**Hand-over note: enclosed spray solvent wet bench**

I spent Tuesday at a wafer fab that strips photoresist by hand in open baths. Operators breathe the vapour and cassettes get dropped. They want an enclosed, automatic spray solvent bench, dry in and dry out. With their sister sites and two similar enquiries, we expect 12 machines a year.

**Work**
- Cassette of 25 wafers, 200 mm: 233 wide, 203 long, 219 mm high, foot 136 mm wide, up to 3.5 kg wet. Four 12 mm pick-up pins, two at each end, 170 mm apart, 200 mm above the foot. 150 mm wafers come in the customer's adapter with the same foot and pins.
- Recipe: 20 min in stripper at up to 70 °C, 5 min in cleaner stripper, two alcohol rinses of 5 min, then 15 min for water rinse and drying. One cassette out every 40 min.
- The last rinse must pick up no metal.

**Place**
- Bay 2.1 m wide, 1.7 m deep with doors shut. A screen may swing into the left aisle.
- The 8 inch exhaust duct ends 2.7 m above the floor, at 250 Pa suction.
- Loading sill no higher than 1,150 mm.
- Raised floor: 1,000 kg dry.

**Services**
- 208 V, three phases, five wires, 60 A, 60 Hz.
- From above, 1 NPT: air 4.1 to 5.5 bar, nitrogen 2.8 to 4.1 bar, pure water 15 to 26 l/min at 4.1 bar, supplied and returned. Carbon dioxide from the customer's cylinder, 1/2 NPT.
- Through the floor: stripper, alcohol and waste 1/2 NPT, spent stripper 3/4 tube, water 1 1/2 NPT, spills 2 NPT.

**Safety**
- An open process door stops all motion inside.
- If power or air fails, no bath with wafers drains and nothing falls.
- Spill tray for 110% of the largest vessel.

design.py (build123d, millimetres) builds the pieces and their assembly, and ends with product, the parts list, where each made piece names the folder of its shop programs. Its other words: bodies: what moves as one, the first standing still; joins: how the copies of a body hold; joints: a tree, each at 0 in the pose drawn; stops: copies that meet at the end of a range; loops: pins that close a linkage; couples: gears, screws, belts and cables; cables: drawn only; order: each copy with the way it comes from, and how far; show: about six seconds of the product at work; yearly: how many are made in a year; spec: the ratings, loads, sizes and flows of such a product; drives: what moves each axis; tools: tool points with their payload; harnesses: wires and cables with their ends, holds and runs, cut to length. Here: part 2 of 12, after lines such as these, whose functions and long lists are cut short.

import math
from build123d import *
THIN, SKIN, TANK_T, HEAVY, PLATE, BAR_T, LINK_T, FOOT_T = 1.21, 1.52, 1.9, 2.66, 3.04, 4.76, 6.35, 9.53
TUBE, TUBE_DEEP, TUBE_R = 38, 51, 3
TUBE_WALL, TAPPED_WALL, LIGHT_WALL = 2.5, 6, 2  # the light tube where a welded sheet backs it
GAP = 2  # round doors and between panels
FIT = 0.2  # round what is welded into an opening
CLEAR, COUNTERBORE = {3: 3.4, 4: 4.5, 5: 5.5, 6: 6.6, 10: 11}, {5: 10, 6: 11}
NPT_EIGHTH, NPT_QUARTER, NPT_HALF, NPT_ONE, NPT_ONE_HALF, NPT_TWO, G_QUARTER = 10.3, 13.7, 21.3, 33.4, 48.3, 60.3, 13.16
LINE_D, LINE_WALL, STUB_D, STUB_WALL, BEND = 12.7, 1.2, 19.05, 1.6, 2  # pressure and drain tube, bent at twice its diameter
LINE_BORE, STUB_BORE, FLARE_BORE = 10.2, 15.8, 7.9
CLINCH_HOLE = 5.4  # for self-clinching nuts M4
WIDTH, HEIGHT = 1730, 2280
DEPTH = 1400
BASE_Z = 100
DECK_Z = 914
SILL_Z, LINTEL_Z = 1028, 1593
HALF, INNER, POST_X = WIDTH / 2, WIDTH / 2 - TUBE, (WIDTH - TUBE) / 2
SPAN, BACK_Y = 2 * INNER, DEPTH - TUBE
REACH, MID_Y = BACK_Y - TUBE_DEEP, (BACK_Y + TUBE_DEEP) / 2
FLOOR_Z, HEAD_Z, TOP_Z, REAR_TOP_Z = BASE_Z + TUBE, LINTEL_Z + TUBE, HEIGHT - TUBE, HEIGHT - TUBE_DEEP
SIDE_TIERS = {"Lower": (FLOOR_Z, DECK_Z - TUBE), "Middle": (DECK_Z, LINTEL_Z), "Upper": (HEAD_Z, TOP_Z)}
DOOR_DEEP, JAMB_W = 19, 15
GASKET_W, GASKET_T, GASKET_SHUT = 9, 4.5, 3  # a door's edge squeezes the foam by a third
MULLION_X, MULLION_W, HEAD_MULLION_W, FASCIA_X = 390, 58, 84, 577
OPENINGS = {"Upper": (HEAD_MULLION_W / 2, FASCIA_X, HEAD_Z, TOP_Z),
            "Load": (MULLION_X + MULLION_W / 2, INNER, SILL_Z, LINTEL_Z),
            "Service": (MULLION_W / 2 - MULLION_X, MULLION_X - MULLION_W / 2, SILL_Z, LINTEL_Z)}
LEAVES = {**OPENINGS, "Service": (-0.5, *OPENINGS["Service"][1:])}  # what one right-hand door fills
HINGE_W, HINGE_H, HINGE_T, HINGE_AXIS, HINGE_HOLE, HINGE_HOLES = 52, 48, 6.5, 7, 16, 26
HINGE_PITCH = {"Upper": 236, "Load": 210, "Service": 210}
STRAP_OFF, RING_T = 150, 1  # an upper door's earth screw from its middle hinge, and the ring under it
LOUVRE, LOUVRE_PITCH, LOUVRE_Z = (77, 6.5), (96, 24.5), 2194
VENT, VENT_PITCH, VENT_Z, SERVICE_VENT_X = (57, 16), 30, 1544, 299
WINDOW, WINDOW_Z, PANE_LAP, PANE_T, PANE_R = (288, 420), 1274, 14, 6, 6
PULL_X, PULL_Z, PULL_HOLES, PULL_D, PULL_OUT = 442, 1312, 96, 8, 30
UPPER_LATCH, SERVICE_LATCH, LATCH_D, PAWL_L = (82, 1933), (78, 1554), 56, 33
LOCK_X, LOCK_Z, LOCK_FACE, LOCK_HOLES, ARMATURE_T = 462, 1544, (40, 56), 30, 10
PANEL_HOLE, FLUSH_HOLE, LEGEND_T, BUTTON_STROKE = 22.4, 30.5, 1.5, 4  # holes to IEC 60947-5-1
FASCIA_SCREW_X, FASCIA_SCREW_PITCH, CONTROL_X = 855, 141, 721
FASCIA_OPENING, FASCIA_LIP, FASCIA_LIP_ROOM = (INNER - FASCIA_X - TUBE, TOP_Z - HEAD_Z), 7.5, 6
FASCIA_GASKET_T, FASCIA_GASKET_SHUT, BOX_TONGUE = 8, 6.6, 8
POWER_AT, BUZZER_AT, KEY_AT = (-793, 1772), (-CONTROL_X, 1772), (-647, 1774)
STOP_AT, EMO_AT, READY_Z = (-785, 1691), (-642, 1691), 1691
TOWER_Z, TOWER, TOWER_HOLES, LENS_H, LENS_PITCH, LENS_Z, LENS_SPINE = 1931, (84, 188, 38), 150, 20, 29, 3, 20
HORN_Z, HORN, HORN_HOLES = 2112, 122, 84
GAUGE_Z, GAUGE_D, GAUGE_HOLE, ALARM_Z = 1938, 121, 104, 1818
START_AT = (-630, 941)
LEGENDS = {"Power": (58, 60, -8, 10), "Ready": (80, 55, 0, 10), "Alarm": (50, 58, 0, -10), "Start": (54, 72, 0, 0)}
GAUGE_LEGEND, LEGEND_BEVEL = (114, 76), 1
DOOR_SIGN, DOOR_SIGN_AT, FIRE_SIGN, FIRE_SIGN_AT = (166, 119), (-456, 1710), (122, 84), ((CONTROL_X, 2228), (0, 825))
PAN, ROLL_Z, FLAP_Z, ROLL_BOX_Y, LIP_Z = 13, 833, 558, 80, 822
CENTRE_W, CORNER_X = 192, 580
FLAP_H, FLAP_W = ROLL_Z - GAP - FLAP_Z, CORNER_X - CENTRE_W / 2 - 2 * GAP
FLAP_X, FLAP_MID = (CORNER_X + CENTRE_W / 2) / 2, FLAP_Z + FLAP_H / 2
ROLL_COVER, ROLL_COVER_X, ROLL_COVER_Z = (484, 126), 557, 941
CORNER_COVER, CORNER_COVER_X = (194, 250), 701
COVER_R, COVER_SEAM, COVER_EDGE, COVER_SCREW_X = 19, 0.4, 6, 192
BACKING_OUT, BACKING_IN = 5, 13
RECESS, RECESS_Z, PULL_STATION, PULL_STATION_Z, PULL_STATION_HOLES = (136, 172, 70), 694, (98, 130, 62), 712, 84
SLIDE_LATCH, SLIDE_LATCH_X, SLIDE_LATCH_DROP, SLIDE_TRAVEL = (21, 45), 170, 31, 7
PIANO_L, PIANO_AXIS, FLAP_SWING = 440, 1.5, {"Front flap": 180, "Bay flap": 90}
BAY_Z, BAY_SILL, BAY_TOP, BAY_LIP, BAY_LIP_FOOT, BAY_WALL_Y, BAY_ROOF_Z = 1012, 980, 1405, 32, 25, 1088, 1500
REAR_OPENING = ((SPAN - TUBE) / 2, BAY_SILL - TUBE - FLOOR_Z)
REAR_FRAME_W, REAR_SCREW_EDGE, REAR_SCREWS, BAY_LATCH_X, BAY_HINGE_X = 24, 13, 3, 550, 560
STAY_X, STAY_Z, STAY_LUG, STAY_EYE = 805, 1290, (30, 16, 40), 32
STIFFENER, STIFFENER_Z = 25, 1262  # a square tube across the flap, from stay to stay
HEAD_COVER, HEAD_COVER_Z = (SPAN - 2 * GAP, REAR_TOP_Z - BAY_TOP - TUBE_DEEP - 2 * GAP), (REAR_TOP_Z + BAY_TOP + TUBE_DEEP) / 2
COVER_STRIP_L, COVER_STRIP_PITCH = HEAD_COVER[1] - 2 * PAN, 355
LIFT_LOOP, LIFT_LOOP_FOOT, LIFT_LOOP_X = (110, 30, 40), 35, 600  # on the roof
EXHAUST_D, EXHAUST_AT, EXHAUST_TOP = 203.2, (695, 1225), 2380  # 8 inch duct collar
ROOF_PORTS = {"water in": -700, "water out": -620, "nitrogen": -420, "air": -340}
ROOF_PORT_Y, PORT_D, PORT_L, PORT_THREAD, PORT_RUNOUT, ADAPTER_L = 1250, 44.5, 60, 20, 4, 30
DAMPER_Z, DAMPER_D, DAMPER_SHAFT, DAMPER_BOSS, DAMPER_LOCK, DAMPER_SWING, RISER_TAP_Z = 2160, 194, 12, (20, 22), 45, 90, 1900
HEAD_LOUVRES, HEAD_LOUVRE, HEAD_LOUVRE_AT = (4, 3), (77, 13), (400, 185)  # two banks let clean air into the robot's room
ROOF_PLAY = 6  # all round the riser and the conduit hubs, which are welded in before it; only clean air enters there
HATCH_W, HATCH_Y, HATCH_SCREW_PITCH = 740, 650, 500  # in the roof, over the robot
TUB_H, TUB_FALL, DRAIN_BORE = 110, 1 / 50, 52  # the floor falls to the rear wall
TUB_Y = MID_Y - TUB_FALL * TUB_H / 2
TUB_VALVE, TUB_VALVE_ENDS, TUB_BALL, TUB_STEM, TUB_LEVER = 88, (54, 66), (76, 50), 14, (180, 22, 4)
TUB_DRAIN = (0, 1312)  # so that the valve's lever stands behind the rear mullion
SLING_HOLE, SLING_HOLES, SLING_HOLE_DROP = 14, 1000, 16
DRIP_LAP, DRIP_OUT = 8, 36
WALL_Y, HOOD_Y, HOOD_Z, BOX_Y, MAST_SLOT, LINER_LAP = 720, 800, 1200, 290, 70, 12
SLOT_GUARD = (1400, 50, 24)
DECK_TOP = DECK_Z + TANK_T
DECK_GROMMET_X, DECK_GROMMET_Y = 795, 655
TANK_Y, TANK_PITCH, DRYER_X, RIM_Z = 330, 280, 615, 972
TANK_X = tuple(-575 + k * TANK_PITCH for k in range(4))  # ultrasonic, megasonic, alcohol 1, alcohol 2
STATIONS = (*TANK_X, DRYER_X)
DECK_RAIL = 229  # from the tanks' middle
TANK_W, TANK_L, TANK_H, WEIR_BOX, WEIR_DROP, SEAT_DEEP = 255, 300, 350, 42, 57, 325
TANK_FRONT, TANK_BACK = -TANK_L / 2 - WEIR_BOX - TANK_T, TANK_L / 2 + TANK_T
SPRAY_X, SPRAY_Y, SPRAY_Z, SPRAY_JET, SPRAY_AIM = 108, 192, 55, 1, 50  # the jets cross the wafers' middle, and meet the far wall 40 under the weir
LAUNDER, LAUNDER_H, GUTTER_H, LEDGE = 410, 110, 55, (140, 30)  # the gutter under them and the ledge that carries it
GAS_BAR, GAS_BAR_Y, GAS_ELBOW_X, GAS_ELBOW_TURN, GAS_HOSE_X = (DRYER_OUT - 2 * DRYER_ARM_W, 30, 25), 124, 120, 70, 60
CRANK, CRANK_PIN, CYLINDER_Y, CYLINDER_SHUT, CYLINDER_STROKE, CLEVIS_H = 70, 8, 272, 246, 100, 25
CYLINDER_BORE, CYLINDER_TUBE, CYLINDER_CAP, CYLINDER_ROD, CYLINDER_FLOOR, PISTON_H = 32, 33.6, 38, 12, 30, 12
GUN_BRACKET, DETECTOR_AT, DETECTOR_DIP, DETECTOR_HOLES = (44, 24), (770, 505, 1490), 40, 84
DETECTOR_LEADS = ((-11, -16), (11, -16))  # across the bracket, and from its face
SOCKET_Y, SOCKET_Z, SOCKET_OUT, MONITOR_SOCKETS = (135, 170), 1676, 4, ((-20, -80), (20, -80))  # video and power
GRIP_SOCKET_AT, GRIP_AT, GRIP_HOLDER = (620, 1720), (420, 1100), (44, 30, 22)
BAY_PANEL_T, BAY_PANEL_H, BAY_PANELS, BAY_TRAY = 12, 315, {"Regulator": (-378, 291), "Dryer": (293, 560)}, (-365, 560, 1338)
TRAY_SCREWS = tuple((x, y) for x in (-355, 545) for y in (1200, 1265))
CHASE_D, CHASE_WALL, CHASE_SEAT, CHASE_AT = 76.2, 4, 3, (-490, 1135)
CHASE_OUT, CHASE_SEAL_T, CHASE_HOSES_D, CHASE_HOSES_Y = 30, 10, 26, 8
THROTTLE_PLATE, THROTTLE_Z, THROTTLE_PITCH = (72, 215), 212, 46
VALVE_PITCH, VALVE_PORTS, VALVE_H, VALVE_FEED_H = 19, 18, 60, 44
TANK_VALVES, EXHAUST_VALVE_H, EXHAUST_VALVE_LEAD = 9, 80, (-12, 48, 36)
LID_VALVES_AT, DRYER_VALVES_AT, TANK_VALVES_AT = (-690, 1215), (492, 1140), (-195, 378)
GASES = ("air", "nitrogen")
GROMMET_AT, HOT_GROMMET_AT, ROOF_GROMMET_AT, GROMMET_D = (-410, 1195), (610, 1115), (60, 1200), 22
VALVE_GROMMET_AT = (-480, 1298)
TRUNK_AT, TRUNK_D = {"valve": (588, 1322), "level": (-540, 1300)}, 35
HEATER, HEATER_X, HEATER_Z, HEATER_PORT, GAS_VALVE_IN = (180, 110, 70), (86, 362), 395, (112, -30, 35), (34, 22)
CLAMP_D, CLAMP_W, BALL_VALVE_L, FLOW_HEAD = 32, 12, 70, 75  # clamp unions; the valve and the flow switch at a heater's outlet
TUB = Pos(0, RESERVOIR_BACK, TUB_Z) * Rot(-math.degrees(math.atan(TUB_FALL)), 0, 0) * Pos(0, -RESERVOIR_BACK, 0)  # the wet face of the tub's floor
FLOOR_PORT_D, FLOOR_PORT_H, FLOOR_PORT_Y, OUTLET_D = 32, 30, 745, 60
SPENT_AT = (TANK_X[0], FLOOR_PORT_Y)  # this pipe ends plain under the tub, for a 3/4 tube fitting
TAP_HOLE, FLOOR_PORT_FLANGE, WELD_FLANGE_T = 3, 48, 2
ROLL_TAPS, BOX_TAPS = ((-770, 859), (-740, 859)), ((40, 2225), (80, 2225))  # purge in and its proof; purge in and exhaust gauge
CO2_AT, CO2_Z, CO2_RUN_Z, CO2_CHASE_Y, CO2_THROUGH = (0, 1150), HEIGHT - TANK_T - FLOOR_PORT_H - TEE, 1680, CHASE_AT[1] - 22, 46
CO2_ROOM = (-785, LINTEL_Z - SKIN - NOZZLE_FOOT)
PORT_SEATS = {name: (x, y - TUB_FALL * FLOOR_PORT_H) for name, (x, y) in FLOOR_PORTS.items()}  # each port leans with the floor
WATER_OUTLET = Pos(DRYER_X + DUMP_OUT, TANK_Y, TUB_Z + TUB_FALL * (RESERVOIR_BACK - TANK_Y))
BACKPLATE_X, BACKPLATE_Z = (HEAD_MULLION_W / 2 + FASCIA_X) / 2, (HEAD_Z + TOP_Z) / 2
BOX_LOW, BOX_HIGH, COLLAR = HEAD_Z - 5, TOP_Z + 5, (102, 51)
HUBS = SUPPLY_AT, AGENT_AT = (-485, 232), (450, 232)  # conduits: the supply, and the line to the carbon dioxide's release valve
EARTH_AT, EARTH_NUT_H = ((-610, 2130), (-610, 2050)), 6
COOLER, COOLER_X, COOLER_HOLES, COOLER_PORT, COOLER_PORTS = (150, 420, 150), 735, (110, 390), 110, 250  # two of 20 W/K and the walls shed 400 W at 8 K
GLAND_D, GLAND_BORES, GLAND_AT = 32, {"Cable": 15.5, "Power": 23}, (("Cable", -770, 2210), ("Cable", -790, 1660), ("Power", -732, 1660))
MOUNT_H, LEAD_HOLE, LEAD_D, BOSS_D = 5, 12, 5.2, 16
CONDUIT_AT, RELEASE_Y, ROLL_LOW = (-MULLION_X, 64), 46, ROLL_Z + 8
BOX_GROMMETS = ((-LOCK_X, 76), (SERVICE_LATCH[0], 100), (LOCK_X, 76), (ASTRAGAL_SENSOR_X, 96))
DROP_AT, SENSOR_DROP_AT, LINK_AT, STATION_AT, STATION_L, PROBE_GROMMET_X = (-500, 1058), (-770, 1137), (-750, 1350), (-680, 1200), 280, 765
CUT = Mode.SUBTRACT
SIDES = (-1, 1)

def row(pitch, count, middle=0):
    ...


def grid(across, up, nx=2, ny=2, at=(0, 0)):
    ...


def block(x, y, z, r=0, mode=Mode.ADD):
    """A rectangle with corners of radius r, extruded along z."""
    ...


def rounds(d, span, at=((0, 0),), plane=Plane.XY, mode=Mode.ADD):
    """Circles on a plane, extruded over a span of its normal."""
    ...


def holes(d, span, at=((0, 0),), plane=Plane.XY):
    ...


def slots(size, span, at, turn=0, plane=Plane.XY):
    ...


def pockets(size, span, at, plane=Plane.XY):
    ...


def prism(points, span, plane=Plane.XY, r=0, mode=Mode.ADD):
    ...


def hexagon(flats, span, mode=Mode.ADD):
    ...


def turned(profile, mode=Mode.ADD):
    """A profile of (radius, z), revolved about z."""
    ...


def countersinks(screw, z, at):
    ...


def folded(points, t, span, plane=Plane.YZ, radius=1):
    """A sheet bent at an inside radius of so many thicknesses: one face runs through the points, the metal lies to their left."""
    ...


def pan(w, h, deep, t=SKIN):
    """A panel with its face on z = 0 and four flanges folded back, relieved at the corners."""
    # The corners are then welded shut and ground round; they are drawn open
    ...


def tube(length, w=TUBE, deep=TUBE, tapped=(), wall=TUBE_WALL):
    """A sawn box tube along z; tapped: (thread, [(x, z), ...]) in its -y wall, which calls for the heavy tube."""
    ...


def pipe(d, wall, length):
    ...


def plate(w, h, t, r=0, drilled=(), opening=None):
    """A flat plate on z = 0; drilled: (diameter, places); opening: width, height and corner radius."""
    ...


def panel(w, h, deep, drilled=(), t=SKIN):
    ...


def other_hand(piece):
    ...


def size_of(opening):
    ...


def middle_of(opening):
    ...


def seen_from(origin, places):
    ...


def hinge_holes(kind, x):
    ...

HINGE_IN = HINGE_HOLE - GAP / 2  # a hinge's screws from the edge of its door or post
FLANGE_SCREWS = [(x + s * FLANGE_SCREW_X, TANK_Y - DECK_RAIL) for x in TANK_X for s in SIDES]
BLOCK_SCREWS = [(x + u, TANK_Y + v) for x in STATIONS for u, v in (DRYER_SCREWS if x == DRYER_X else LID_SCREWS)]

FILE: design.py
# ---------------------------------------------------------------- sides, roof, rear and partitions
def side_panel(tier, short=0, drilled=()):
    low, high = SIDE_TIERS[tier]
    return panel(REACH - short - 2 * FIT, high - low - FIT, DOOR_DEEP, drilled, THIN)


def make_lower_side_panel():
    return side_panel("Lower")


def make_middle_side_panel():
    return side_panel("Middle")


def make_upper_side_panel():
    return side_panel("Upper", SKIN)


def make_socket_side_panel():
    sockets = [*((y, SOCKET_Z) for y in SOCKET_Y), GRIP_SOCKET_AT]
    return side_panel("Upper", SKIN, [(PANEL_HOLE, [(MID_Y + SKIN / 2 - y, z - (HEAD_Z + TOP_Z - FIT) / 2) for y, z in sockets])])


def rim_screws(opening):
    w, h = (v - 2 * REAR_SCREW_EDGE for v in opening)
    return grid(w / (REAR_SCREWS - 1), h, REAR_SCREWS, 2)


HEAD_COVER_SCREWS = grid(SPAN - REAR_FRAME_W, COVER_STRIP_PITCH, 2, REAR_SCREWS)
HATCH_SCREWS = grid(SPAN - 2 * REAR_SCREW_EDGE, HATCH_SCREW_PITCH)
ROOF_SCREWS = rim_screws((SPAN, REACH)) + seen_from((0, MID_Y - HATCH_Y), HATCH_SCREWS)


def cover_frame(opening, tapped):
    w, h = opening
    return plate(w, h, BAR_T, 0, [(4, tapped)], (w - 2 * REAR_FRAME_W, h - 2 * REAR_FRAME_W, 10))


def make_roof_frame():
    return cover_frame((SPAN, REACH), ROOF_SCREWS)


def make_roof():
    ports = [(x, ROOF_PORT_Y - MID_Y) for x in ROOF_PORTS.values()]
    drilled = [(EXHAUST_D + 2 * ROOF_PLAY, seen_from((0, MID_Y), [EXHAUST_AT])), (PORT_D + FIT, ports), (PORT_D + 2 * ROOF_PLAY, seen_from((0, MID_Y), HUBS)),
               (FLOOR_PORT_D + FIT, seen_from((0, MID_Y), [CO2_AT])), (CLEAR[5], ROOF_SCREWS)]  # a size over their screws
    with BuildPart() as part:
        add(plate(SPAN - 2 * GAP, REACH - 2 * GAP, TANK_T, 3, drilled))
        block(SPAN - 2 * REAR_FRAME_W, tuple(row(HATCH_W - 2 * REAR_FRAME_W, 2, HATCH_Y - MID_Y)), (0, TANK_T), 10, CUT)
    return part.part


def make_roof_hatch():
    """Opens the robot's belt, rails and screw from above, with the duct and all supplies left on."""
    y = HATCH_W / 2
    with BuildPart() as part:
        folded([(-y, PAN), (-y, 0), (y, 0), (y, PAN)], SKIN, SPAN - 2 * GAP)
        holes(CLEAR[5], (0, SKIN), HATCH_SCREWS)  # a size over their screws
    return part.part


def pipe_coupling(d, thread, bore):
    end, land = PORT_L / 2, PORT_L / 2 - PORT_THREAD - PORT_RUNOUT
    half = [(d / 2, end - 1), (d / 2 - 1, end), (thread / 2, end), (thread / 2, land), (bore / 2, land)]
    with BuildPart() as part:
        turned(half + [(r, -z) for r, z in half[::-1]])
    return part.part


def make_roof_port():
    return pipe_coupling(PORT_D, NPT_ONE, 25)  # 1 NPT at both ends


def make_rear_frame():
    return cover_frame(REAR_OPENING, rim_screws(REAR_OPENING))


def make_rear_cover():
    w, h = REAR_OPENING
    return plate(w - 2 * GAP, h - 2 * GAP, THIN, 3, [(CLEAR[4], rim_screws(REAR_OPENING))])


def make_head_cover():
    """Closes the robot's room at the rear; its folded edges stiffen it between the screws at its ends."""
    w, h = HEAD_COVER
    with BuildPart() as part:
        folded([(h / 2, -PAN), (h / 2, 0), (-h / 2, 0), (-h / 2, -PAN)], SKIN, w)
        for s in SIDES:
            slots(HEAD_LOUVRE, (-SKIN, 0), grid(*LOUVRE_PITCH, *HEAD_LOUVRES, (s * HEAD_LOUVRE_AT[0], HEAD_LOUVRE_AT[1])))
        holes(CLEAR[4], (-SKIN, 0), HEAD_COVER_SCREWS)
    return part.part


def make_cover_strip():
    return plate(REAR_FRAME_W, COVER_STRIP_L, BAR_T, 0, [(4, grid(0, COVER_STRIP_PITCH, 1, REAR_SCREWS))])


def make_lifting_loop():
    """Takes a sling or a hand; the hatch weighs 15 kg."""
    length, w, h = LIFT_LOOP
    half = [(length / 2, h), (length / 2, 0), (length / 2 + LIFT_LOOP_FOOT, 0)]
    with BuildPart() as part:
        folded([(-y, z) for y, z in half[::-1]] + half, PLATE, w)
    return part.part


def make_tub():
    y, outlet = REACH / 2 - GAP, (TUB.inverse() * WATER_OUTLET).position
    with BuildPart() as part:
        folded([(-y, TUB_H), (-y, 0), (y, 0), (y, TUB_H)], TANK_T, SPAN - 2 * GAP - 2 * TANK_T)
        for d, at in ((DRAIN_BORE, [TUB_DRAIN]), (STUB_D + FIT, [SPENT_AT]), (FLOOR_PORT_D + FIT, PORT_SEATS.values()), (OUTLET_D + FIT, [(outlet.X, outlet.Y)])):
            holes(d, (0, TANK_T), seen_from((0, TUB_Y), at))
    return part.part


def make_tub_end():
    """With holes for the shackles of a sling; below them the tub holds 160 litres."""
    return plate(REACH - 2 * GAP, TUB_H, TANK_T, drilled=[(SLING_HOLE, grid(SLING_HOLES, 0, 2, 1, (0, TUB_H / 2 - SLING_HOLE_DROP)))])


def make_drip_strip():
    """Reaches from the tub's end out under the side wall, and leads in what runs down the liner."""
    with BuildPart() as part:
        folded([(0, -DRIP_LAP), (0, DRIP_LAP), (DRIP_OUT, DRIP_LAP + DRIP_OUT)], SKIN, REACH - 2 * (GAP + TANK_T + FIT), Plane.XZ)
    return part.part


def make_tub_valve():
    """Shut, it keeps a spill in the tub; open, the tub runs dry into the building's solvent drain. In from above, out along x by a 2 NPT thread."""
    r, (inlet, outlet), (ball, bore) = TUB_VALVE / 2, TUB_VALVE_ENDS, TUB_BALL
    with BuildPart() as part:
        block(TUB_VALVE, TUB_VALVE, TUB_VALVE - 4, 8)
        rounds(NPT_TWO, (0, inlet))
        rounds(72, (0, outlet), plane=Plane.YZ)
        rounds(2 * TUB_STEM, (-r - 22, 0), plane=Plane.XZ)
        Sphere(ball / 2 + 0.05, rotation=(90, 0, 0), mode=CUT)
        holes(bore, (0, inlet))
        holes(bore, (0, outlet), plane=Plane.YZ)
        holes(NPT_TWO, (outlet - PORT_THREAD, outlet), plane=Plane.YZ)
        holes(TUB_STEM + 0.1, (-r - 22, 0), plane=Plane.XZ)
    return part.part


def make_tub_valve_lever():
    """With its stem and ball, shut."""
    (ball, bore), (length, w, t), out = TUB_BALL, TUB_LEVER, DEPTH + 25 - TUB_DRAIN[1]
    with BuildPart() as part:
        Sphere(ball / 2, rotation=(90, 0, 0))
        rounds(TUB_STEM, (-out - 2 * t, 0), plane=Plane.XZ)
        prism([(-w / 2, -w / 2), (w / 2, -w / 2), (w / 2, length), (-w / 2, length)], (-out - t, -out), Plane.XZ, 8)
        holes(bore, (-bore / 2, ball))
        holes(bore - 2, (-ball, 0), plane=Plane.YZ)
    return part.part


DECK_GROMMETS = [(x, DECK_GROMMET_Y) for x in (*row(2 * DECK_GROMMET_X, 2), *row(2 * GAS_HOSE_X, 2, DRYER_X))]  # guns, dryer lid


def make_deck():
    first, w = ROLL_BOX_Y + GAP - TANK_Y, SPAN - 2 * SKIN - 2 * FIT
    with BuildPart() as part:
        block(w, (first, WALL_Y + SKIN - TANK_Y), (0, TANK_T))
        for x in TANK_X:
            block((x - TANK_W / 2 - 4, x + TANK_W / 2 + 4), (TANK_FRONT - 3, SPRAY_Y + CLAMP_D / 2 + GAP), (0, TANK_T), 2, CUT)
        block((DRYER_X - LAUNDER / 2 - 2, HALF), 2 * DECK_RAIL - TUBE, (0, TANK_T), 2, CUT)
        slots((96, CYLINDER_CAP + 4), (0, TANK_T), [(x, CYLINDER_Y + 22) for x in STATIONS], 90)
        slots((30, 6.5), (0, TANK_T), grid(25, 0, 63, 1, (0, WALL_Y - TANK_Y - 27)), 90)  # spills drain to the tub
        slots((70, 6.5), (0, TANK_T), grid(0, 25, 1, 16, (55 - INNER, 0)))
        holes(CLEAR[6], (0, TANK_T), seen_from((0, TANK_Y), FLANGE_SCREWS + BLOCK_SCREWS))
        for x, y in DECK_GROMMETS:
            holes(GROMMET_D if x == DECK_GROMMET_X else LEAD_HOLE, (0, TANK_T), [(x, y - TANK_Y)])
        holes(LEAD_HOLE, (0, TANK_T), [(PROBE_GROMMET_X, DECK_GROMMET_Y - TANK_Y)])
    return part.part


def make_liner():
    """The inner side wall, notched for the roll box."""
    y0, z0 = TUBE_DEEP, DECK_Z - LINER_LAP
    with BuildPart() as part:
        block((0, REACH), (0, LINTEL_Z - z0), (0, SKIN))
        block((0, HOOD_Y - y0), (0, LINTEL_Z + LINER_LAP - z0), (0, SKIN))
        block((0, ROLL_BOX_Y + FIT - y0), (0, SILL_Z + FIT - z0), (0, SKIN), mode=CUT)
        block((0, HOOD_Y - y0), (0, LINER_LAP), (0, SKIN), mode=CUT)
    return part.part


def on_wall(s, places):
    """Where places on the foot of a flame detector's bracket lie on the process wall: x and z."""
    turned_down = [Vector(out, -s * across).rotate(Axis.Z, -DETECTOR_DIP) for across, out in places]
    return [(s * (DETECTOR_AT[0] - p.X), DETECTOR_AT[2] + p.Y) for p in turned_down]


DETECTOR_GROMMETS = on_wall(-1, DETECTOR_LEADS) + on_wall(1, DETECTOR_LEADS[1:])


def make_process_wall():
    """Back wall of the process room; the louvres behind the tanks lead into the exhaust hood."""
    with BuildPart() as part:
        block(SPAN - 2 * SKIN, (0, LINTEL_Z - DECK_TOP), (-SKIN, 0))
        slots((200, 20), (-SKIN, 0), [(x, z) for x in STATIONS for z in row(35, 5, 150)])
        holes(LINE_D + FIT, (-SKIN, 0), seen_from((0, DECK_TOP), [CO2_ROOM]))
        holes(LEAD_HOLE, (-SKIN, 0), seen_from((0, DECK_TOP), DETECTOR_GROMMETS))
    return part.part


def make_process_ceiling():
    """Reaches from the back wall to the mast's slot, where its lip stiffens it."""
    edge = TANK_Y + MAST_SLOT / 2 - WALL_Y
    with BuildPart() as part:
        folded([(edge, 20), (edge, -SKIN), (0, -SKIN)], SKIN, SPAN - 2 * SKIN)
    return part.part


def make_slot_guard():
    """Two of them close the mast's slot to 3 mm a side, without rubbing; the mast's foot goes in past their end."""
    length, lap, lip = SLOT_GUARD
    with BuildPart() as part:
        folded([(0, lip), (0, 0), (lap, 0)], SKIN, length)
    return part.part


def manifold_screws(count, at=(0, 0)):
    return grid(count * VALVE_PITCH + 40, 0, 2, 1, at)


FLOOR_SCREWS = [*TRAY_SCREWS, *manifold_screws(4, LID_VALVES_AT)]


def make_exhaust_hood():
    """Closes the exhaust way behind the louvres and runs on as the floor of the robot and pneumatic bays."""
    h = HOOD_Z - BAY_Z
    with BuildPart() as part:
        folded([(BACK_Y - HOOD_Y, 0), (0, 0), (0, h), (WALL_Y + SKIN - HOOD_Y, h)], SKIN, SPAN - 2 * SKIN)
        holes(EXHAUST_D - 2 * SKIN, (-SKIN, 0), seen_from((0, HOOD_Y), [EXHAUST_AT]))
        holes(CHASE_D - 2 * CHASE_SEAT, (-SKIN, 0), seen_from((0, HOOD_Y), [CHASE_AT]))
        holes(CLINCH_HOLE, (-SKIN, 0), seen_from((0, HOOD_Y), FLOOR_SCREWS))
        holes(GROMMET_D, (-SKIN, 0), seen_from((0, HOOD_Y), [GROMMET_AT, HOT_GROMMET_AT, SENSOR_DROP_AT]))
        holes(TRUNK_D, (-SKIN, 0), seen_from((0, HOOD_Y), TRUNK_AT.values()))
        holes(GLAND_D + FIT, (-SKIN, 0), seen_from((0, HOOD_Y), [DROP_AT]))
    return part.part


def bay_panel_screws(kind):
    x0, x1 = BAY_PANELS[kind]
    return [(x, z) for x in (x0 + 80, x1 - 20) for z in (40, BAY_PANEL_H - 50)]


HEATER_HOLES, TANK_VALVE_HOLES = grid(HEATER[0] - 40, 0, 2, 1), grid((TANK_VALVES - 1) * VALVE_PITCH, 0, 2, 1)
HEATER_SCREWS = [(x + u, HEATER_Z + v) for x in HEATER_X for u, v in HEATER_HOLES]
TANK_VALVE_SCREWS = [(TANK_VALVES_AT[0] + u, TANK_VALVES_AT[1] + v) for u, v in TANK_VALVE_HOLES]
BAY_SCREWS = [p for kind in BAY_PANELS for p in bay_panel_screws(kind)]
DISTRIBUTORS = [(ROOF_PORTS[gas], ROOF_PORT_Y) for gas in GASES]


def make_bay_wall():
    h = BAY_ROOF_Z - BAY_Z
    with BuildPart() as part:
        folded([(0, 0), (0, h), (BACK_Y - BAY_WALL_Y, h)], SKIN, SPAN - 2 * SKIN)
        for d, at in ((EXHAUST_D + FIT, [EXHAUST_AT]), (CHASE_D + FIT, [CHASE_AT]), (PANEL_HOLE, DISTRIBUTORS), (GROMMET_D, [ROOF_GROMMET_AT]), (LEAD_HOLE, [VALVE_GROMMET_AT])):
            holes(d, (h, h + SKIN), seen_from((0, BAY_WALL_Y), at))
        holes(CLINCH_HOLE, (0, SKIN), BAY_SCREWS, Plane.XZ)
        holes(CLEAR[4], (0, SKIN), HEATER_SCREWS + TANK_VALVE_SCREWS, Plane.XZ)
        holes(BOSS_D + 1, (0, SKIN), [(x, HEATER_Z) for x in HEATER_X], Plane.XZ)
        holes(GROMMET_D, (0, SKIN), seen_from((0, BAY_Z), [LINK_AT]), Plane.XZ)
    return part.part


def make_exhaust_riser():
    """Passes the robot's room shut. That room's air leaves only down the mast's slot, so no vapour rises to the motors."""
    with BuildPart() as part:
        add(pipe(EXHAUST_D, SKIN, EXHAUST_TOP - BAY_Z))
        holes(DAMPER_BOSS[0] + FIT, EXHAUST_D, [(0, DAMPER_Z - BAY_Z)], Plane.XZ)
        holes(TAP_HOLE, (-EXHAUST_D / 2, 0), [(0, RISER_TAP_Z - BAY_Z)], Plane.YZ)
    return part.part


DAMPER_END = DAMPER_D / 2 + 0.3 + DAMPER_BOSS[1]  # from the riser's axis to the end of a boss


def make_damper_boss():
    return pipe(DAMPER_BOSS[0], (DAMPER_BOSS[0] - DAMPER_SHAFT) / 2, DAMPER_BOSS[1])


def make_damper_shaft():
    with BuildPart() as part:
        rounds(DAMPER_SHAFT - 0.5, (-DAMPER_END, DAMPER_END + LINK_T + PLATE + 2))
    return part.part


def make_damper_blade():
    with BuildPart() as part:
        rounds(DAMPER_D, (0, TANK_T))
    return part.part


def make_damper_tab():
    with BuildPart() as part:
        block((-14, DAMPER_LOCK + 12), 28, (0, LINK_T), 10)
        holes(DAMPER_SHAFT + 0.5, (0, LINK_T))
        holes(6, (0, LINK_T), [(DAMPER_LOCK, 0)])
    return part.part


def make_damper_sector():
    """The damper's handle; the wing screw clamps it through the slot, whose ends are the stops."""
    with BuildPart() as part:
        with BuildSketch() as outline:
            Circle(DAMPER_LOCK + 14)
            with Locations((-14, -14)):
                Rectangle(2 * DAMPER_LOCK, 2 * DAMPER_LOCK, align=Align.MIN, mode=Mode.INTERSECT)
            Rectangle(2 * DAMPER_LOCK + 10, 18, align=(Align.MIN, Align.CENTER))
            fillet(outline.vertices(), 2)
            SlotArc(CenterArc((0, 0), DAMPER_LOCK, 0, DAMPER_SWING, mode=Mode.PRIVATE), CLEAR[6], mode=CUT)
            Circle((DAMPER_SHAFT - 0.3) / 2, mode=CUT)
        extrude(amount=PLATE)
    return part.part


def make_wing_screw():
    with BuildPart() as part:
        turned([(0, 8), (5.5, 8), (6.5, 0), (3, 0), *shank(6, 10)])
        for s in SIDES:
            prism([(s * 2, 2), (s * 6, 2), (s * 18, 10), (s * 13, 18.5), (s * 2, 8)], 3, Plane.XZ, 2)
    return part.part


def make_tube_chase():
    with BuildPart() as part:
        add(pipe(CHASE_D, CHASE_WALL, BAY_ROOF_Z + CHASE_OUT - BAY_Z))
        holes(4, (-CHASE_D / 2, 0), grid(0, THROTTLE_PLATE[1] - 16, 1, 2, (0, THROTTLE_Z)), Plane.XZ)
    return part.part


def make_chase_seal():
    """Shuts the plenum's suction off from the robot's room, round the fire pipe and the two water hoses."""
    pipe_y = CO2_CHASE_Y - CHASE_AT[1]
    with BuildPart() as part:
        rounds(CHASE_D, (0, CHASE_SEAL_T))
        holes(CHASE_HOSES_D, (0, CHASE_SEAL_T), [(0, CHASE_HOSES_Y)])
        slots((3 * LINE_D, LINE_D), (0, CHASE_SEAL_T), [(0, pipe_y - LINE_D)], 90)
    return part.part


def make_bay_lip():
    """An angle: one stands on the sill and carries the bay's floor, the other hangs under the top rail and stops the flap."""
    with BuildPart() as part:
        folded([(0, -BAY_LIP_FOOT), (0, 0), (-BAY_LIP, 0)], SKIN, SPAN - 2 * GAP)
    return part.part

def make_electrical_box():
    h, deep = (BOX_HIGH - BOX_LOW) / 2, BOX_Y - TUBE_DEEP
    with BuildPart() as part:
        folded([(-deep, -h), (0, -h), (0, h), (-deep, h)], SKIN, SPAN - 2 * SKIN)
        holes(GLAND_D + FIT, (0, SKIN), [(x, z - BACKPLATE_Z) for _, x, z in GLAND_AT], Plane.XZ)
        holes(CLEAR[6], (0, SKIN), seen_from((0, BACKPLATE_Z), EARTH_AT), Plane.XZ)
        holes(LINE_D + FIT, (0, SKIN), [(CO2_AT[0], CO2_Z - BACKPLATE_Z)], Plane.XZ)
        holes(TAP_HOLE, (0, SKIN), seen_from((0, BACKPLATE_Z), BOX_TAPS), Plane.XZ)
        for at in grid(2 * COOLER_X, 0, 2, 1):
            for d, places in ((COOLER_PORT, grid(0, COOLER_PORTS, 1, 2, at)), (CLEAR[6], grid(*COOLER_HOLES, at=at)), (BOSS_D + 1, [at])):
                holes(d, (0, SKIN), places, Plane.XZ)
        holes(NPT_ONE, (h - SKIN, h), seen_from((0, BOX_Y), HUBS))
        holes(STUB_BORE, (-h, SKIN - h), seen_from((0, BOX_Y), [CONDUIT_AT]))
        holes(LEAD_HOLE, (-h, SKIN - h), seen_from((0, BOX_Y), BOX_GROMMETS))
    return part.part


def box_end(s):
    """Its tongue laps the head post, to which it is seal welded."""
    half = (BOX_Y - TUBE_DEEP) / 2
    block(2 * half, BOX_HIGH - BOX_LOW, (0, SKIN))
    block(tuple(row(2 * BOX_TONGUE, 2, -s * half)), TOP_Z - HEAD_Z - FIT, (0, SKIN))


def make_electrical_box_end():
    with BuildPart() as part:
        box_end(1)
    return part.part


def make_socket_box_end():
    y, z = (TUBE_DEEP + BOX_Y - sum(SOCKET_Y)) / 2, SOCKET_Z - BACKPLATE_Z
    with BuildPart() as part:
        box_end(-1)
        block(tuple(row(COLLAR[0] - 2 * TUBE_WALL, 2, y)), tuple(row(COLLAR[1] - 2 * TUBE_WALL, 2, z)), (0, SKIN), 3, CUT)
    return part.part


def make_socket_collar():
    """Carries the purged box out to the monitor's sockets in the side wall."""
    return tube(TUBE - THIN, *COLLAR)


# ---------------------------------------------------------------- front below the sill
def cover_screws(size):
    x, y = size[0] / 2 - COVER_EDGE, size[1] / 2 - COVER_EDGE
    return grid(COVER_SCREW_X, 2 * y, 3 if size == ROLL_COVER else 1, 2) + grid(2 * x, 0, 2, 1)


def cover(size, button=None):
    """A flush cover, its face on z = 0; thick enough to countersink."""
    with BuildPart() as part:
        block(size[0] - 2 * COVER_SEAM, size[1] - 2 * COVER_SEAM, (-HEAVY, 0), COVER_R)
        countersinks(3, 0, cover_screws(size))
        if button:
            holes(FLUSH_HOLE, (-HEAVY, 0), [button])
    return part.part


def backing(size):
    w, h = size
    return plate(w + 2 * BACKING_OUT, h + 2 * BACKING_OUT, PLATE, COVER_R, [(3, cover_screws(size))], (w - 2 * BACKING_IN, h - 2 * BACKING_IN, 10))


def cover_opening(size, x, y):
    block((x - size[0] / 2, x + size[0] / 2), (y - size[1] / 2, y + size[1] / 2), (-HEAVY, 0), COVER_R + COVER_SEAM, CUT)


def make_front_roll():
    with BuildPart() as part:
        pan(WIDTH, SILL_Z - ROLL_Z, PAN, HEAVY)
        for x in row(ROLL_COVER_X, 3):
            cover_opening(ROLL_COVER, x, ROLL_COVER_Z - (SILL_Z + ROLL_Z) / 2)
    return part.part


def make_roll_box():
    """The nitrogen-purged wireway behind the front roll; its top is the sill, its lip stops the flaps."""
    deep, low = ROLL_BOX_Y - PAN, ROLL_LOW - SILL_Z
    with BuildPart() as part:
        folded([(SKIN, LIP_Z - SILL_Z), (SKIN, low), (deep, low), (deep, 0), (0, 0)], SKIN, SPAN)
        holes(TAP_HOLE, (-deep, SKIN - deep), seen_from((0, SILL_Z), ROLL_TAPS), Plane.XZ)
        holes(STUB_BORE, (-SKIN, 0), seen_from((0, PAN), [CONDUIT_AT]))
        holes(LEAD_HOLE, (low, low + SKIN), [(0, CONDUIT_AT[1] - PAN)])
    return part.part


def make_roll_box_end():
    return plate(ROLL_BOX_Y - PAN - 2 * SKIN - FIT, SILL_Z - ROLL_LOW - 2 * SKIN - FIT, SKIN, SKIN)


def make_roll_cover():
    return cover(ROLL_COVER)


def make_start_cover():
    return cover(ROLL_COVER, (START_AT[0] + ROLL_COVER_X, START_AT[1] - ROLL_COVER_Z))


def make_roll_backing():
    return backing(ROLL_COVER)


def make_corner_panel():
    with BuildPart() as part:
        pan(HALF - CORNER_X, FLAP_H, PAN, HEAVY)
        cover_opening(CORNER_COVER, CORNER_COVER_X - (HALF + CORNER_X) / 2, 0)
    return part.part


def make_corner_cover():
    return cover(CORNER_COVER)


def make_corner_backing():
    return backing(CORNER_COVER)


def make_centre_panel():
    w, h, _ = RECESS
    with BuildPart() as part:
        pan(CENTRE_W, FLAP_H, PAN)
        block(w, (RECESS_Z - FLAP_MID - h / 2, RECESS_Z - FLAP_MID + h / 2), (-SKIN, 0), 1, CUT)
    return part.part


def make_recess_box():
    w, h, deep = RECESS
    with BuildPart() as part:
        pan(w + 2 * SKIN, h + 2 * SKIN, deep)
        holes(CLEAR[4], (-SKIN, 0), grid(0, PULL_STATION_HOLES, 1, 2, (0, PULL_STATION_Z - RECESS_Z)))
        holes(STUB_BORE, (h / 2, h / 2 + SKIN), [(0, RELEASE_Y - deep - SKIN)], Plane.XZ)
    return part.part


def make_base_panel():
    """The kick panel, in the roof's gauge."""
    with BuildPart() as part:
        pan(WIDTH, FLAP_Z - GAP - BASE_Z, PAN, TANK_T)
    return part.part


def flap(w, h, latch_x, latch_y):
    with BuildPart() as part:
        pan(w, h, PAN)
        for x in (-latch_x, latch_x):
            block((x - SLIDE_LATCH[0] / 2, x + SLIDE_LATCH[0] / 2), (latch_y - SLIDE_LATCH[1] / 2, latch_y + SLIDE_LATCH[1] / 2), (-SKIN, 0), 1, CUT)
    return part.part


def make_front_flap():
    return flap(FLAP_W, FLAP_H, SLIDE_LATCH_X, LIP_Z - SLIDE_LATCH_DROP - FLAP_MID)


def make_bay_flap():
    return flap(SPAN - 2 * GAP, BAY_TOP - BAY_SILL - 2 * GAP, BAY_LATCH_X, (BAY_TOP - BAY_SILL) / 2 - BAY_LIP - SLIDE_LATCH_DROP)


def make_flap_stiffener():
    """Stitch welded inside the bay's flap, which then bears a leaning hand."""
    return tube(2 * (STAY_X + PAN), STIFFENER, STIFFENER, wall=LIGHT_WALL)


def make_stay_lug():
    """Takes one end of a wire rope that holds the bay's flap level."""
    foot, w, h = STAY_LUG
    with BuildPart() as part:
        folded([(-foot, 0), (0, 0), (0, h)], PLATE, w, Plane.XZ)
        holes(6, (-PLATE, 0), [(0, STAY_EYE)], Plane.YZ)
    return part.part


def piano_leaf(side):
    """One leaf of a piano hinge along x; it lies in the gap under a flap."""
    knuckles = row(PIANO_L / 11, 11)
    with BuildPart() as part:
        block(PIANO_L, (side * 0.1, side * GAP / 2), (1 - PAN, PIANO_AXIS))
        rounds(3.6, PIANO_L, [(0, PIANO_AXIS)], Plane.YZ)
        for x in knuckles[side < 0::2]:
            holes(3.9, (x - PIANO_L / 22 - 0.1, x + PIANO_L / 22 + 0.1), [(0, PIANO_AXIS)], Plane.YZ)
        rounds(1.8 if side < 0 else 1.9, PIANO_L, [(0, PIANO_AXIS)], Plane.YZ, Mode.ADD if side < 0 else CUT)
    return part.part


def make_flap_hinge_base():
    return piano_leaf(-1)


def make_flap_hinge_leaf():
    return piano_leaf(1)


def make_slide_latch_case():
    w, h = SLIDE_LATCH
    with BuildPart() as part:
        block(w - 0.3, h - 0.3, (-12, 1), 1)
        block(w + 16, h + 6, (-SKIN - 1.5, -SKIN), 2)
        block(16, 40, (-12, 1), mode=CUT)
        block(18.4, 40, (-8.1, -4.9), mode=CUT)
    return part.part


def make_slide_latch_bolt():
    low = SLIDE_TRAVEL - 20
    with BuildPart() as part:
        block(15.8, (low, 20), (-PAN - SKIN - 4, 0.5))
        block(18.2, (low, 20), (-8, -5))
        block(15.8, (20, SLIDE_LATCH_DROP + 5), (-PAN - SKIN - 4, -PAN - SKIN - 1))
        block(13, (11, 18.5), (-7, 0.5), 1, CUT)  # finger pocket
    return part.part


def make_pull_station():
    w, h, deep = PULL_STATION
    with BuildPart() as part:
        block(w, h, (0, deep), 6)
        fillet(part.edges().group_by(Axis.Z)[-1], 3)
        prism([(-36, 32), (-36, -22), (0, -31), (36, -22), (36, 32)], (deep - 10, deep), mode=CUT)
        rounds(21, (deep, deep + 3), [(29, -47)])  # reset lock
        block((28, 30), (-53, -41), (deep, deep + 3), mode=CUT)
        rounds(22, (h / 2, PULL_STATION_Z - RECESS_Z + RECESS[1] / 2 - 0.5), [(0, RECESS[2] - RELEASE_Y)], Plane.XZ)  # conduit hub
        holes(4, (0, 10), grid(0, PULL_STATION_HOLES, 1, 2))
    return part.part


def make_pull_station_handle():
    deep = PULL_STATION[2]
    with BuildPart() as part:
        prism([(-34, 30), (-34, -20.5), (0, -29), (34, -20.5), (34, 30)], (deep - 10, deep + 1))
        block(58, (-14, 4), (deep - 7, deep + 1), 2, CUT)
    return part.part


# ---------------------------------------------------------------- doors
def door(kind, vents=(), drilled=()):
    """A right-hand door about its own middle; vents and drilled holes are placed as on the machine."""
    (w, h), middle = size_of(LEAVES[kind]), middle_of(LEAVES[kind])
    with BuildPart() as part:
        pan(w - 2 * GAP, h - 2 * GAP, DOOR_DEEP)
        holes(CLEAR[5], (-SKIN, 0), hinge_holes(kind, w / 2 - GAP - HINGE_IN))
        if vents:
            slots(VENT, (-SKIN, 0), seen_from(middle, [(x, VENT_Z) for x in vents]), 90)
        if kind == "Upper":
            slots(LOUVRE, (-SKIN, 0), grid(*LOUVRE_PITCH, 4, 3, (0, LOUVRE_Z - middle[1])))
        if kind == "Load":
            block(WINDOW[0], tuple(row(WINDOW[1], 2, WINDOW_Z - middle[1])), (-SKIN, 0), 3, CUT)
        for d, at in drilled:
            holes(d, (-SKIN, 0), seen_from(middle, at))
    return part.part


def make_right_upper_door():
    return door("Upper", drilled=[(PANEL_HOLE, [UPPER_LATCH])])


def make_left_upper_door():
    return other_hand(make_right_upper_door())


def make_unloading_door():
    return door("Load", row(VENT_PITCH, 11, middle_of(LEAVES["Load"])[0]), [(CLEAR[4], grid(0, PULL_HOLES, 1, 2, (PULL_X, PULL_Z)))])


def make_loading_door():
    return other_hand(make_unloading_door())


def make_right_service_door():
    return door("Service", [SERVICE_VENT_X - k * VENT_PITCH for k in range(6)], [(PANEL_HOLE, [SERVICE_LATCH])])


def make_left_service_door():
    return other_hand(door("Service", [SERVICE_VENT_X - k * VENT_PITCH for k in range(9)]))


def make_hinge_bar():
    """Spot welded behind a door's skin, for the screws of its hinges and earth strap; one pattern serves for all doors."""
    tapped = {at for kind in HINGE_PITCH for at in hinge_holes(kind, 0)}
    return plate(20, 2 * HINGE_PITCH["Upper"] + HINGE_H, LINK_T, 2, [(5, [*sorted(tapped), (0, STRAP_OFF)])])


def make_astragal():
    """Welded in the left service door; the right door shuts on it and so holds both."""
    with BuildPart() as part:
        folded([(-SKIN, -5), (-SKIN, -DOOR_DEEP - 2 * SKIN), (16, -DOOR_DEEP - 2 * SKIN)], SKIN, LINTEL_Z - SILL_Z - 2 * JAMB_W - 10, Plane.XZ)
    return part.part


def jamb(kind, wide=JAMB_W, t=SKIN):
    """A flat frame in a door's opening."""
    w, h = size_of(OPENINGS[kind])
    return plate(w, h, t, opening=(w - 2 * wide, h - 2 * wide, 3))


def make_upper_jamb():
    return jamb("Upper")


def make_load_jamb():
    return jamb("Load")


def make_service_jamb():
    return jamb("Service")


def make_upper_gasket():
    return jamb("Upper", GASKET_W, GASKET_T)


def make_load_gasket():
    return jamb("Load", GASKET_W, GASKET_T)


def make_service_gasket():
    return jamb("Service", GASKET_W, GASKET_T)


def make_window():
    return plate(WINDOW[0] + 2 * PANE_LAP, WINDOW[1] + 2 * PANE_LAP, PANE_T, PANE_R)


def make_door_pull():
    y = PULL_HOLES / 2
    with BuildPart() as part:
        with BuildLine():
            FilletPolyline((0, -y, 0), (0, -y, PULL_OUT), (0, y, PULL_OUT), (0, y, 0), radius=1.5 * PULL_D)
        with BuildSketch(), Locations((0, -y)):
            Circle(PULL_D / 2)
        sweep()
        holes(4, (0, 10), grid(0, PULL_HOLES, 1, 2))
    return part.part


def hinge_leaf(side):
    """One leaf of a surface hinge along y: the frame's (-1) carries the pin, the door's (1) the middle knuckle."""
    w, h, axis = side * HINGE_W / 2, HINGE_H / 2, [(0, HINGE_AXIS)]
    with BuildPart() as part:
        with BuildSketch() as outline:
            with BuildLine():
                Polyline((0.86 * w, h - 2.5), (8 * side, h), (side, h), (side, -h), (8 * side, -h), (0.86 * w, 2.5 - h))
                ThreePointArc((0.86 * w, 2.5 - h), (w, 0), (0.86 * w, h - 2.5))
            make_face()
            fillet([v for v in outline.vertices() if abs(v.X) > 10], 6)
        extrude(amount=HINGE_T, dir=(0, 0, 1))
        rounds(13, HINGE_H, axis, Plane.XZ)
        for span in ([20.2] if side < 0 else [(-h, -10), (10, h)]):
            holes(13.4, span, axis, Plane.XZ)
        rounds(5 if side < 0 else 5.1, HINGE_H, axis, Plane.XZ, Mode.ADD if side < 0 else CUT)
        countersinks(5, HINGE_T, grid(0, HINGE_HOLES, 1, 2, (side * HINGE_HOLE, 0)))
    return part.part


def make_hinge_base():
    return hinge_leaf(-1)


def make_hinge_leaf():
    return hinge_leaf(1)


PAWL_Z = -DOOR_DEEP - GASKET_SHUT - SKIN  # the pawl's face, behind the jamb


def make_latch_cup():
    r = LATCH_D / 2
    with BuildPart() as part:
        turned([(6.05, -18), (11, -18), (11, 0), (r, 0), (r, 2), (r - 3, 5), (r - 6, 5), (r - 9, 1.5), (6.05, 1.5)])
    return part.part


def make_latch_wing():
    with BuildPart() as part:
        turned([(0, PAWL_Z), (8, PAWL_Z), (8, -18.1), (6, -18.1), (6, 1.6), (12, 1.6), (12, 5), (10, 7), (0, 7)])
        block(7, 34, (3, 12), 3)
        block(8, 8, (PAWL_Z - 2.8, PAWL_Z))
        holes(4, (PAWL_Z - 2.8, PAWL_Z + 8))
    return part.part


def make_latch_pawl():
    """Its ramps draw the door into the gasket."""
    with BuildPart() as part:
        block((-10, PAWL_L), 18, (PAWL_Z - 4, PAWL_Z), 5)
        for s in SIDES:
            prism([(s * 3, PAWL_Z), (s * 9, PAWL_Z), (s * 9, PAWL_Z - 2)], (12, PAWL_L), Plane.YZ, mode=CUT)
        block(8.1, 8.1, (PAWL_Z - 3, PAWL_Z), mode=CUT)
        holes(CLEAR[4], (PAWL_Z - 4, PAWL_Z))
    return part.part


def make_panel_nut():
    with BuildPart() as part:
        hexagon(27, (-5, 0))
        holes(22, (-5, 0))
    return part.part


def make_door_lock():
    """A holding magnet with a coded door sensor, its pole face on z = 0."""
    with BuildPart() as part:
        block(*LOCK_FACE, (-25, 0), 3)
        holes(4, (-25, -15), grid(0, LOCK_HOLES, 1, 2))
    return part.part


def make_lock_bracket():
    x = MULLION_X - LOCK_X
    with BuildPart() as part:
        folded([(20, -25), (x + 24, -25), (x + 24, 0), (x - 10, 0)], HEAVY, 56, Plane.XZ)
        holes(CLEAR[4], (-25 - HEAVY, -25), grid(0, LOCK_HOLES, 1, 2))
    return part.part


def make_lock_strike():
    """Carries the lock's armature on the door."""
    face = ARMATURE_T - TUBE
    with BuildPart() as part:
        folded([(-20, -SKIN), (-20, face), (14, face)], PLATE, 50, Plane.XZ)
        holes(4, (face, face + PLATE), grid(0, LOCK_HOLES, 1, 2))
    return part.part


def make_lock_armature():
    """The lock's own counterplate with the coded tag in it, its back on z = 0."""
    with BuildPart() as part:
        block(*LOCK_FACE, (0, ARMATURE_T), 3)
        holes(CLEAR[4], (0, ARMATURE_T), grid(0, LOCK_HOLES, 1, 2))
        holes(9, (ARMATURE_T - 4, ARMATURE_T), grid(0, LOCK_HOLES, 1, 2))
        holes(14, (ARMATURE_T - 0.5, ARMATURE_T))  # the tag's window
    return part.part


# ---------------------------------------------------------------- fascias and controls
FASCIA_MID = ((FASCIA_X + HALF) / 2, (HEAD_Z + TOP_Z) / 2)


def fascia(side, drilled):
    """Part of the purged box's front wall. Its lips keep it flat against the gasket."""
    w, h, lip = HALF - FASCIA_X, TOP_Z - HEAD_Z - GAP, FASCIA_OPENING[0] - 2 * GAP
    fixing = [(CLEAR[4], grid(0, FASCIA_SCREW_PITCH, 1, 5, (side * (FASCIA_SCREW_X - FASCIA_MID[0]), 0))),
              (CLEAR[5], hinge_holes("Upper", side * (HINGE_IN - w / 2)))]
    with BuildPart() as part:
        block(w, h, (0, SKIN), 1)
        pockets((lip + 2 * SKIN, 5 * SKIN), (0, SKIN), grid(0, h, 1, 2))  # bend reliefs
        folded([(h / 2, SKIN - FASCIA_LIP), (h / 2, SKIN), (-h / 2, SKIN), (-h / 2, SKIN - FASCIA_LIP)], SKIN, lip)
        for d, at in fixing + [(d, seen_from((side * FASCIA_MID[0], FASCIA_MID[1]), at)) for d, at in drilled]:
            holes(d, (0, SKIN), at)
    return part.part


FASCIA_WINDOW = (FASCIA_OPENING[0] - 2 * GASKET_W, FASCIA_OPENING[1] - 2 * (FASCIA_LIP_ROOM + GASKET_W), 3)


def make_fascia_jamb():
    """Seal welded all round behind a fascia."""
    return plate(*FASCIA_OPENING, SKIN, opening=FASCIA_WINDOW)


def make_fascia_gasket():
    """A closed ring between the fascia's lips."""
    return plate(FASCIA_OPENING[0], FASCIA_OPENING[1] - 2 * FASCIA_LIP_ROOM, FASCIA_GASKET_T, opening=FASCIA_WINDOW)


def make_left_fascia():
    controls = [POWER_AT, BUZZER_AT, KEY_AT, STOP_AT, EMO_AT, (-CONTROL_X, READY_Z), (-CONTROL_X, TOWER_Z)]
    return fascia(-1, [(PANEL_HOLE, controls), (CLEAR[4], grid(0, TOWER_HOLES, 1, 2, (-CONTROL_X, TOWER_Z)))])


def make_right_fascia():
    return fascia(1, [(PANEL_HOLE, [(CONTROL_X, z) for z in (READY_Z, ALARM_Z, HORN_Z)]), (GAUGE_HOLE + 0.5, [(CONTROL_X, GAUGE_Z)]),
                      (CLEAR[4], grid(HORN_HOLES, HORN_HOLES, at=(CONTROL_X, HORN_Z)))])


def legend(kind):
    w, h, x, y = LEGENDS[kind]
    with BuildPart() as part:
        block((x - w / 2, x + w / 2), (y - h / 2, y + h / 2), (0, LEGEND_T), 4)
        holes(FLUSH_HOLE if kind == "Start" else PANEL_HOLE, (0, LEGEND_T))
    return part.part


def make_power_legend():
    return legend("Power")


def make_ready_legend():
    return legend("Ready")


def make_alarm_legend():
    return legend("Alarm")


def make_start_legend():
    with BuildPart() as part:
        add(legend("Start"))
        chamfer(part.faces().sort_by(Axis.Z)[-1].outer_wire().edges(), LEGEND_BEVEL)
    return part.part


def make_gauge_legend():
    with BuildPart() as part:
        block(GAUGE_LEGEND[0], (30, GAUGE_LEGEND[1]), (0, LEGEND_T), 2)
        holes(GAUGE_D + 1, (0, LEGEND_T))
    return part.part


def sign(w, h):
    return plate(w, h, LEGEND_T, 8, [(4, grid(w - 18, h - 18))])


def make_door_sign():
    return sign(*DOOR_SIGN)


def make_fire_sign():
    return sign(*FIRE_SIGN)


def bezel():
    """The collar and M22 barrel of a panel device, seated on z = 0."""
    turned([(0, -18), (11, -18), (11, 0), (14.75, 0), (14.75, 8), (13, 10), (10, 10), (10, 1 - BUTTON_STROKE), (0, 1 - BUTTON_STROKE)])


def make_button_bezel():
    with BuildPart() as part:
        bezel()
    return part.part


def make_button_lens():
    with BuildPart() as part:
        turned([(0, 1), (9.9, 1), (9.9, 11), (8.5, 12.5), (0, 13)])
    return part.part


def make_alarm_lens():
    with BuildPart() as part:
        add(make_button_lens())
        rounds(19.8, (1 - BUTTON_STROKE, 1))
    return part.part


def make_mushroom_head():
    with BuildPart() as part:
        turned([(0, 1), (9.9, 1), (9.9, 20), (20, 22), (20, 29), (17, 32), (9, 34), (0, 34.5)])
    return part.part


def make_stop_collar():
    with BuildPart() as part:
        turned([(PANEL_HOLE / 2, 0), (24, 0), (24.5, 16), (22.5, 16), (22, LEGEND_T), (PANEL_HOLE / 2, LEGEND_T)])
    return part.part


def make_emergency_guard():
    with BuildPart() as part:
        block(50, 70, (0, 36), 16)
        block(46, 56, (LEGEND_T, 36), 20, CUT)
        block(60, 34, (10, 36), mode=CUT)
        holes(PANEL_HOLE, (0, LEGEND_T))
    return part.part


def make_power_switch():
    with BuildPart() as part:
        rounds(22, (-18, 0))
        block(25, 39, (0, 9), 10)
        for y in ((1, 17), (-17, -1)):
            block(19, y, (9, 13), 6)
    return part.part


def make_buzzer():
    with BuildPart() as part:
        turned([(0, -18), (11, -18), (11, 0), (15.5, 0), (15.5, 10), (13.5, 12), (0, 12)])
        slots((16, 1.6), (10, 12), grid(0, 4.5, 1, 3))
    return part.part


def make_mode_key():
    with BuildPart() as part:
        rounds(19.8, (1 - BUTTON_STROKE, 12))
        prism([(-4, 12), (4, 12), (4, 18), (11, 22), (11, 38), (-11, 38), (-11, 22), (-4, 18)], 2.4, Plane.YZ)
        holes(4, 3, [(0, 33)], Plane.YZ)
    return part.part


def make_flush_bezel():
    with BuildPart() as part:
        turned([(0, -18), (15, -18), (15, 0), (17.5, 0), (17.5, 1), (15.5, 3), (11, 3), (11, -7 - BUTTON_STROKE), (0, -7 - BUTTON_STROKE)])
    return part.part
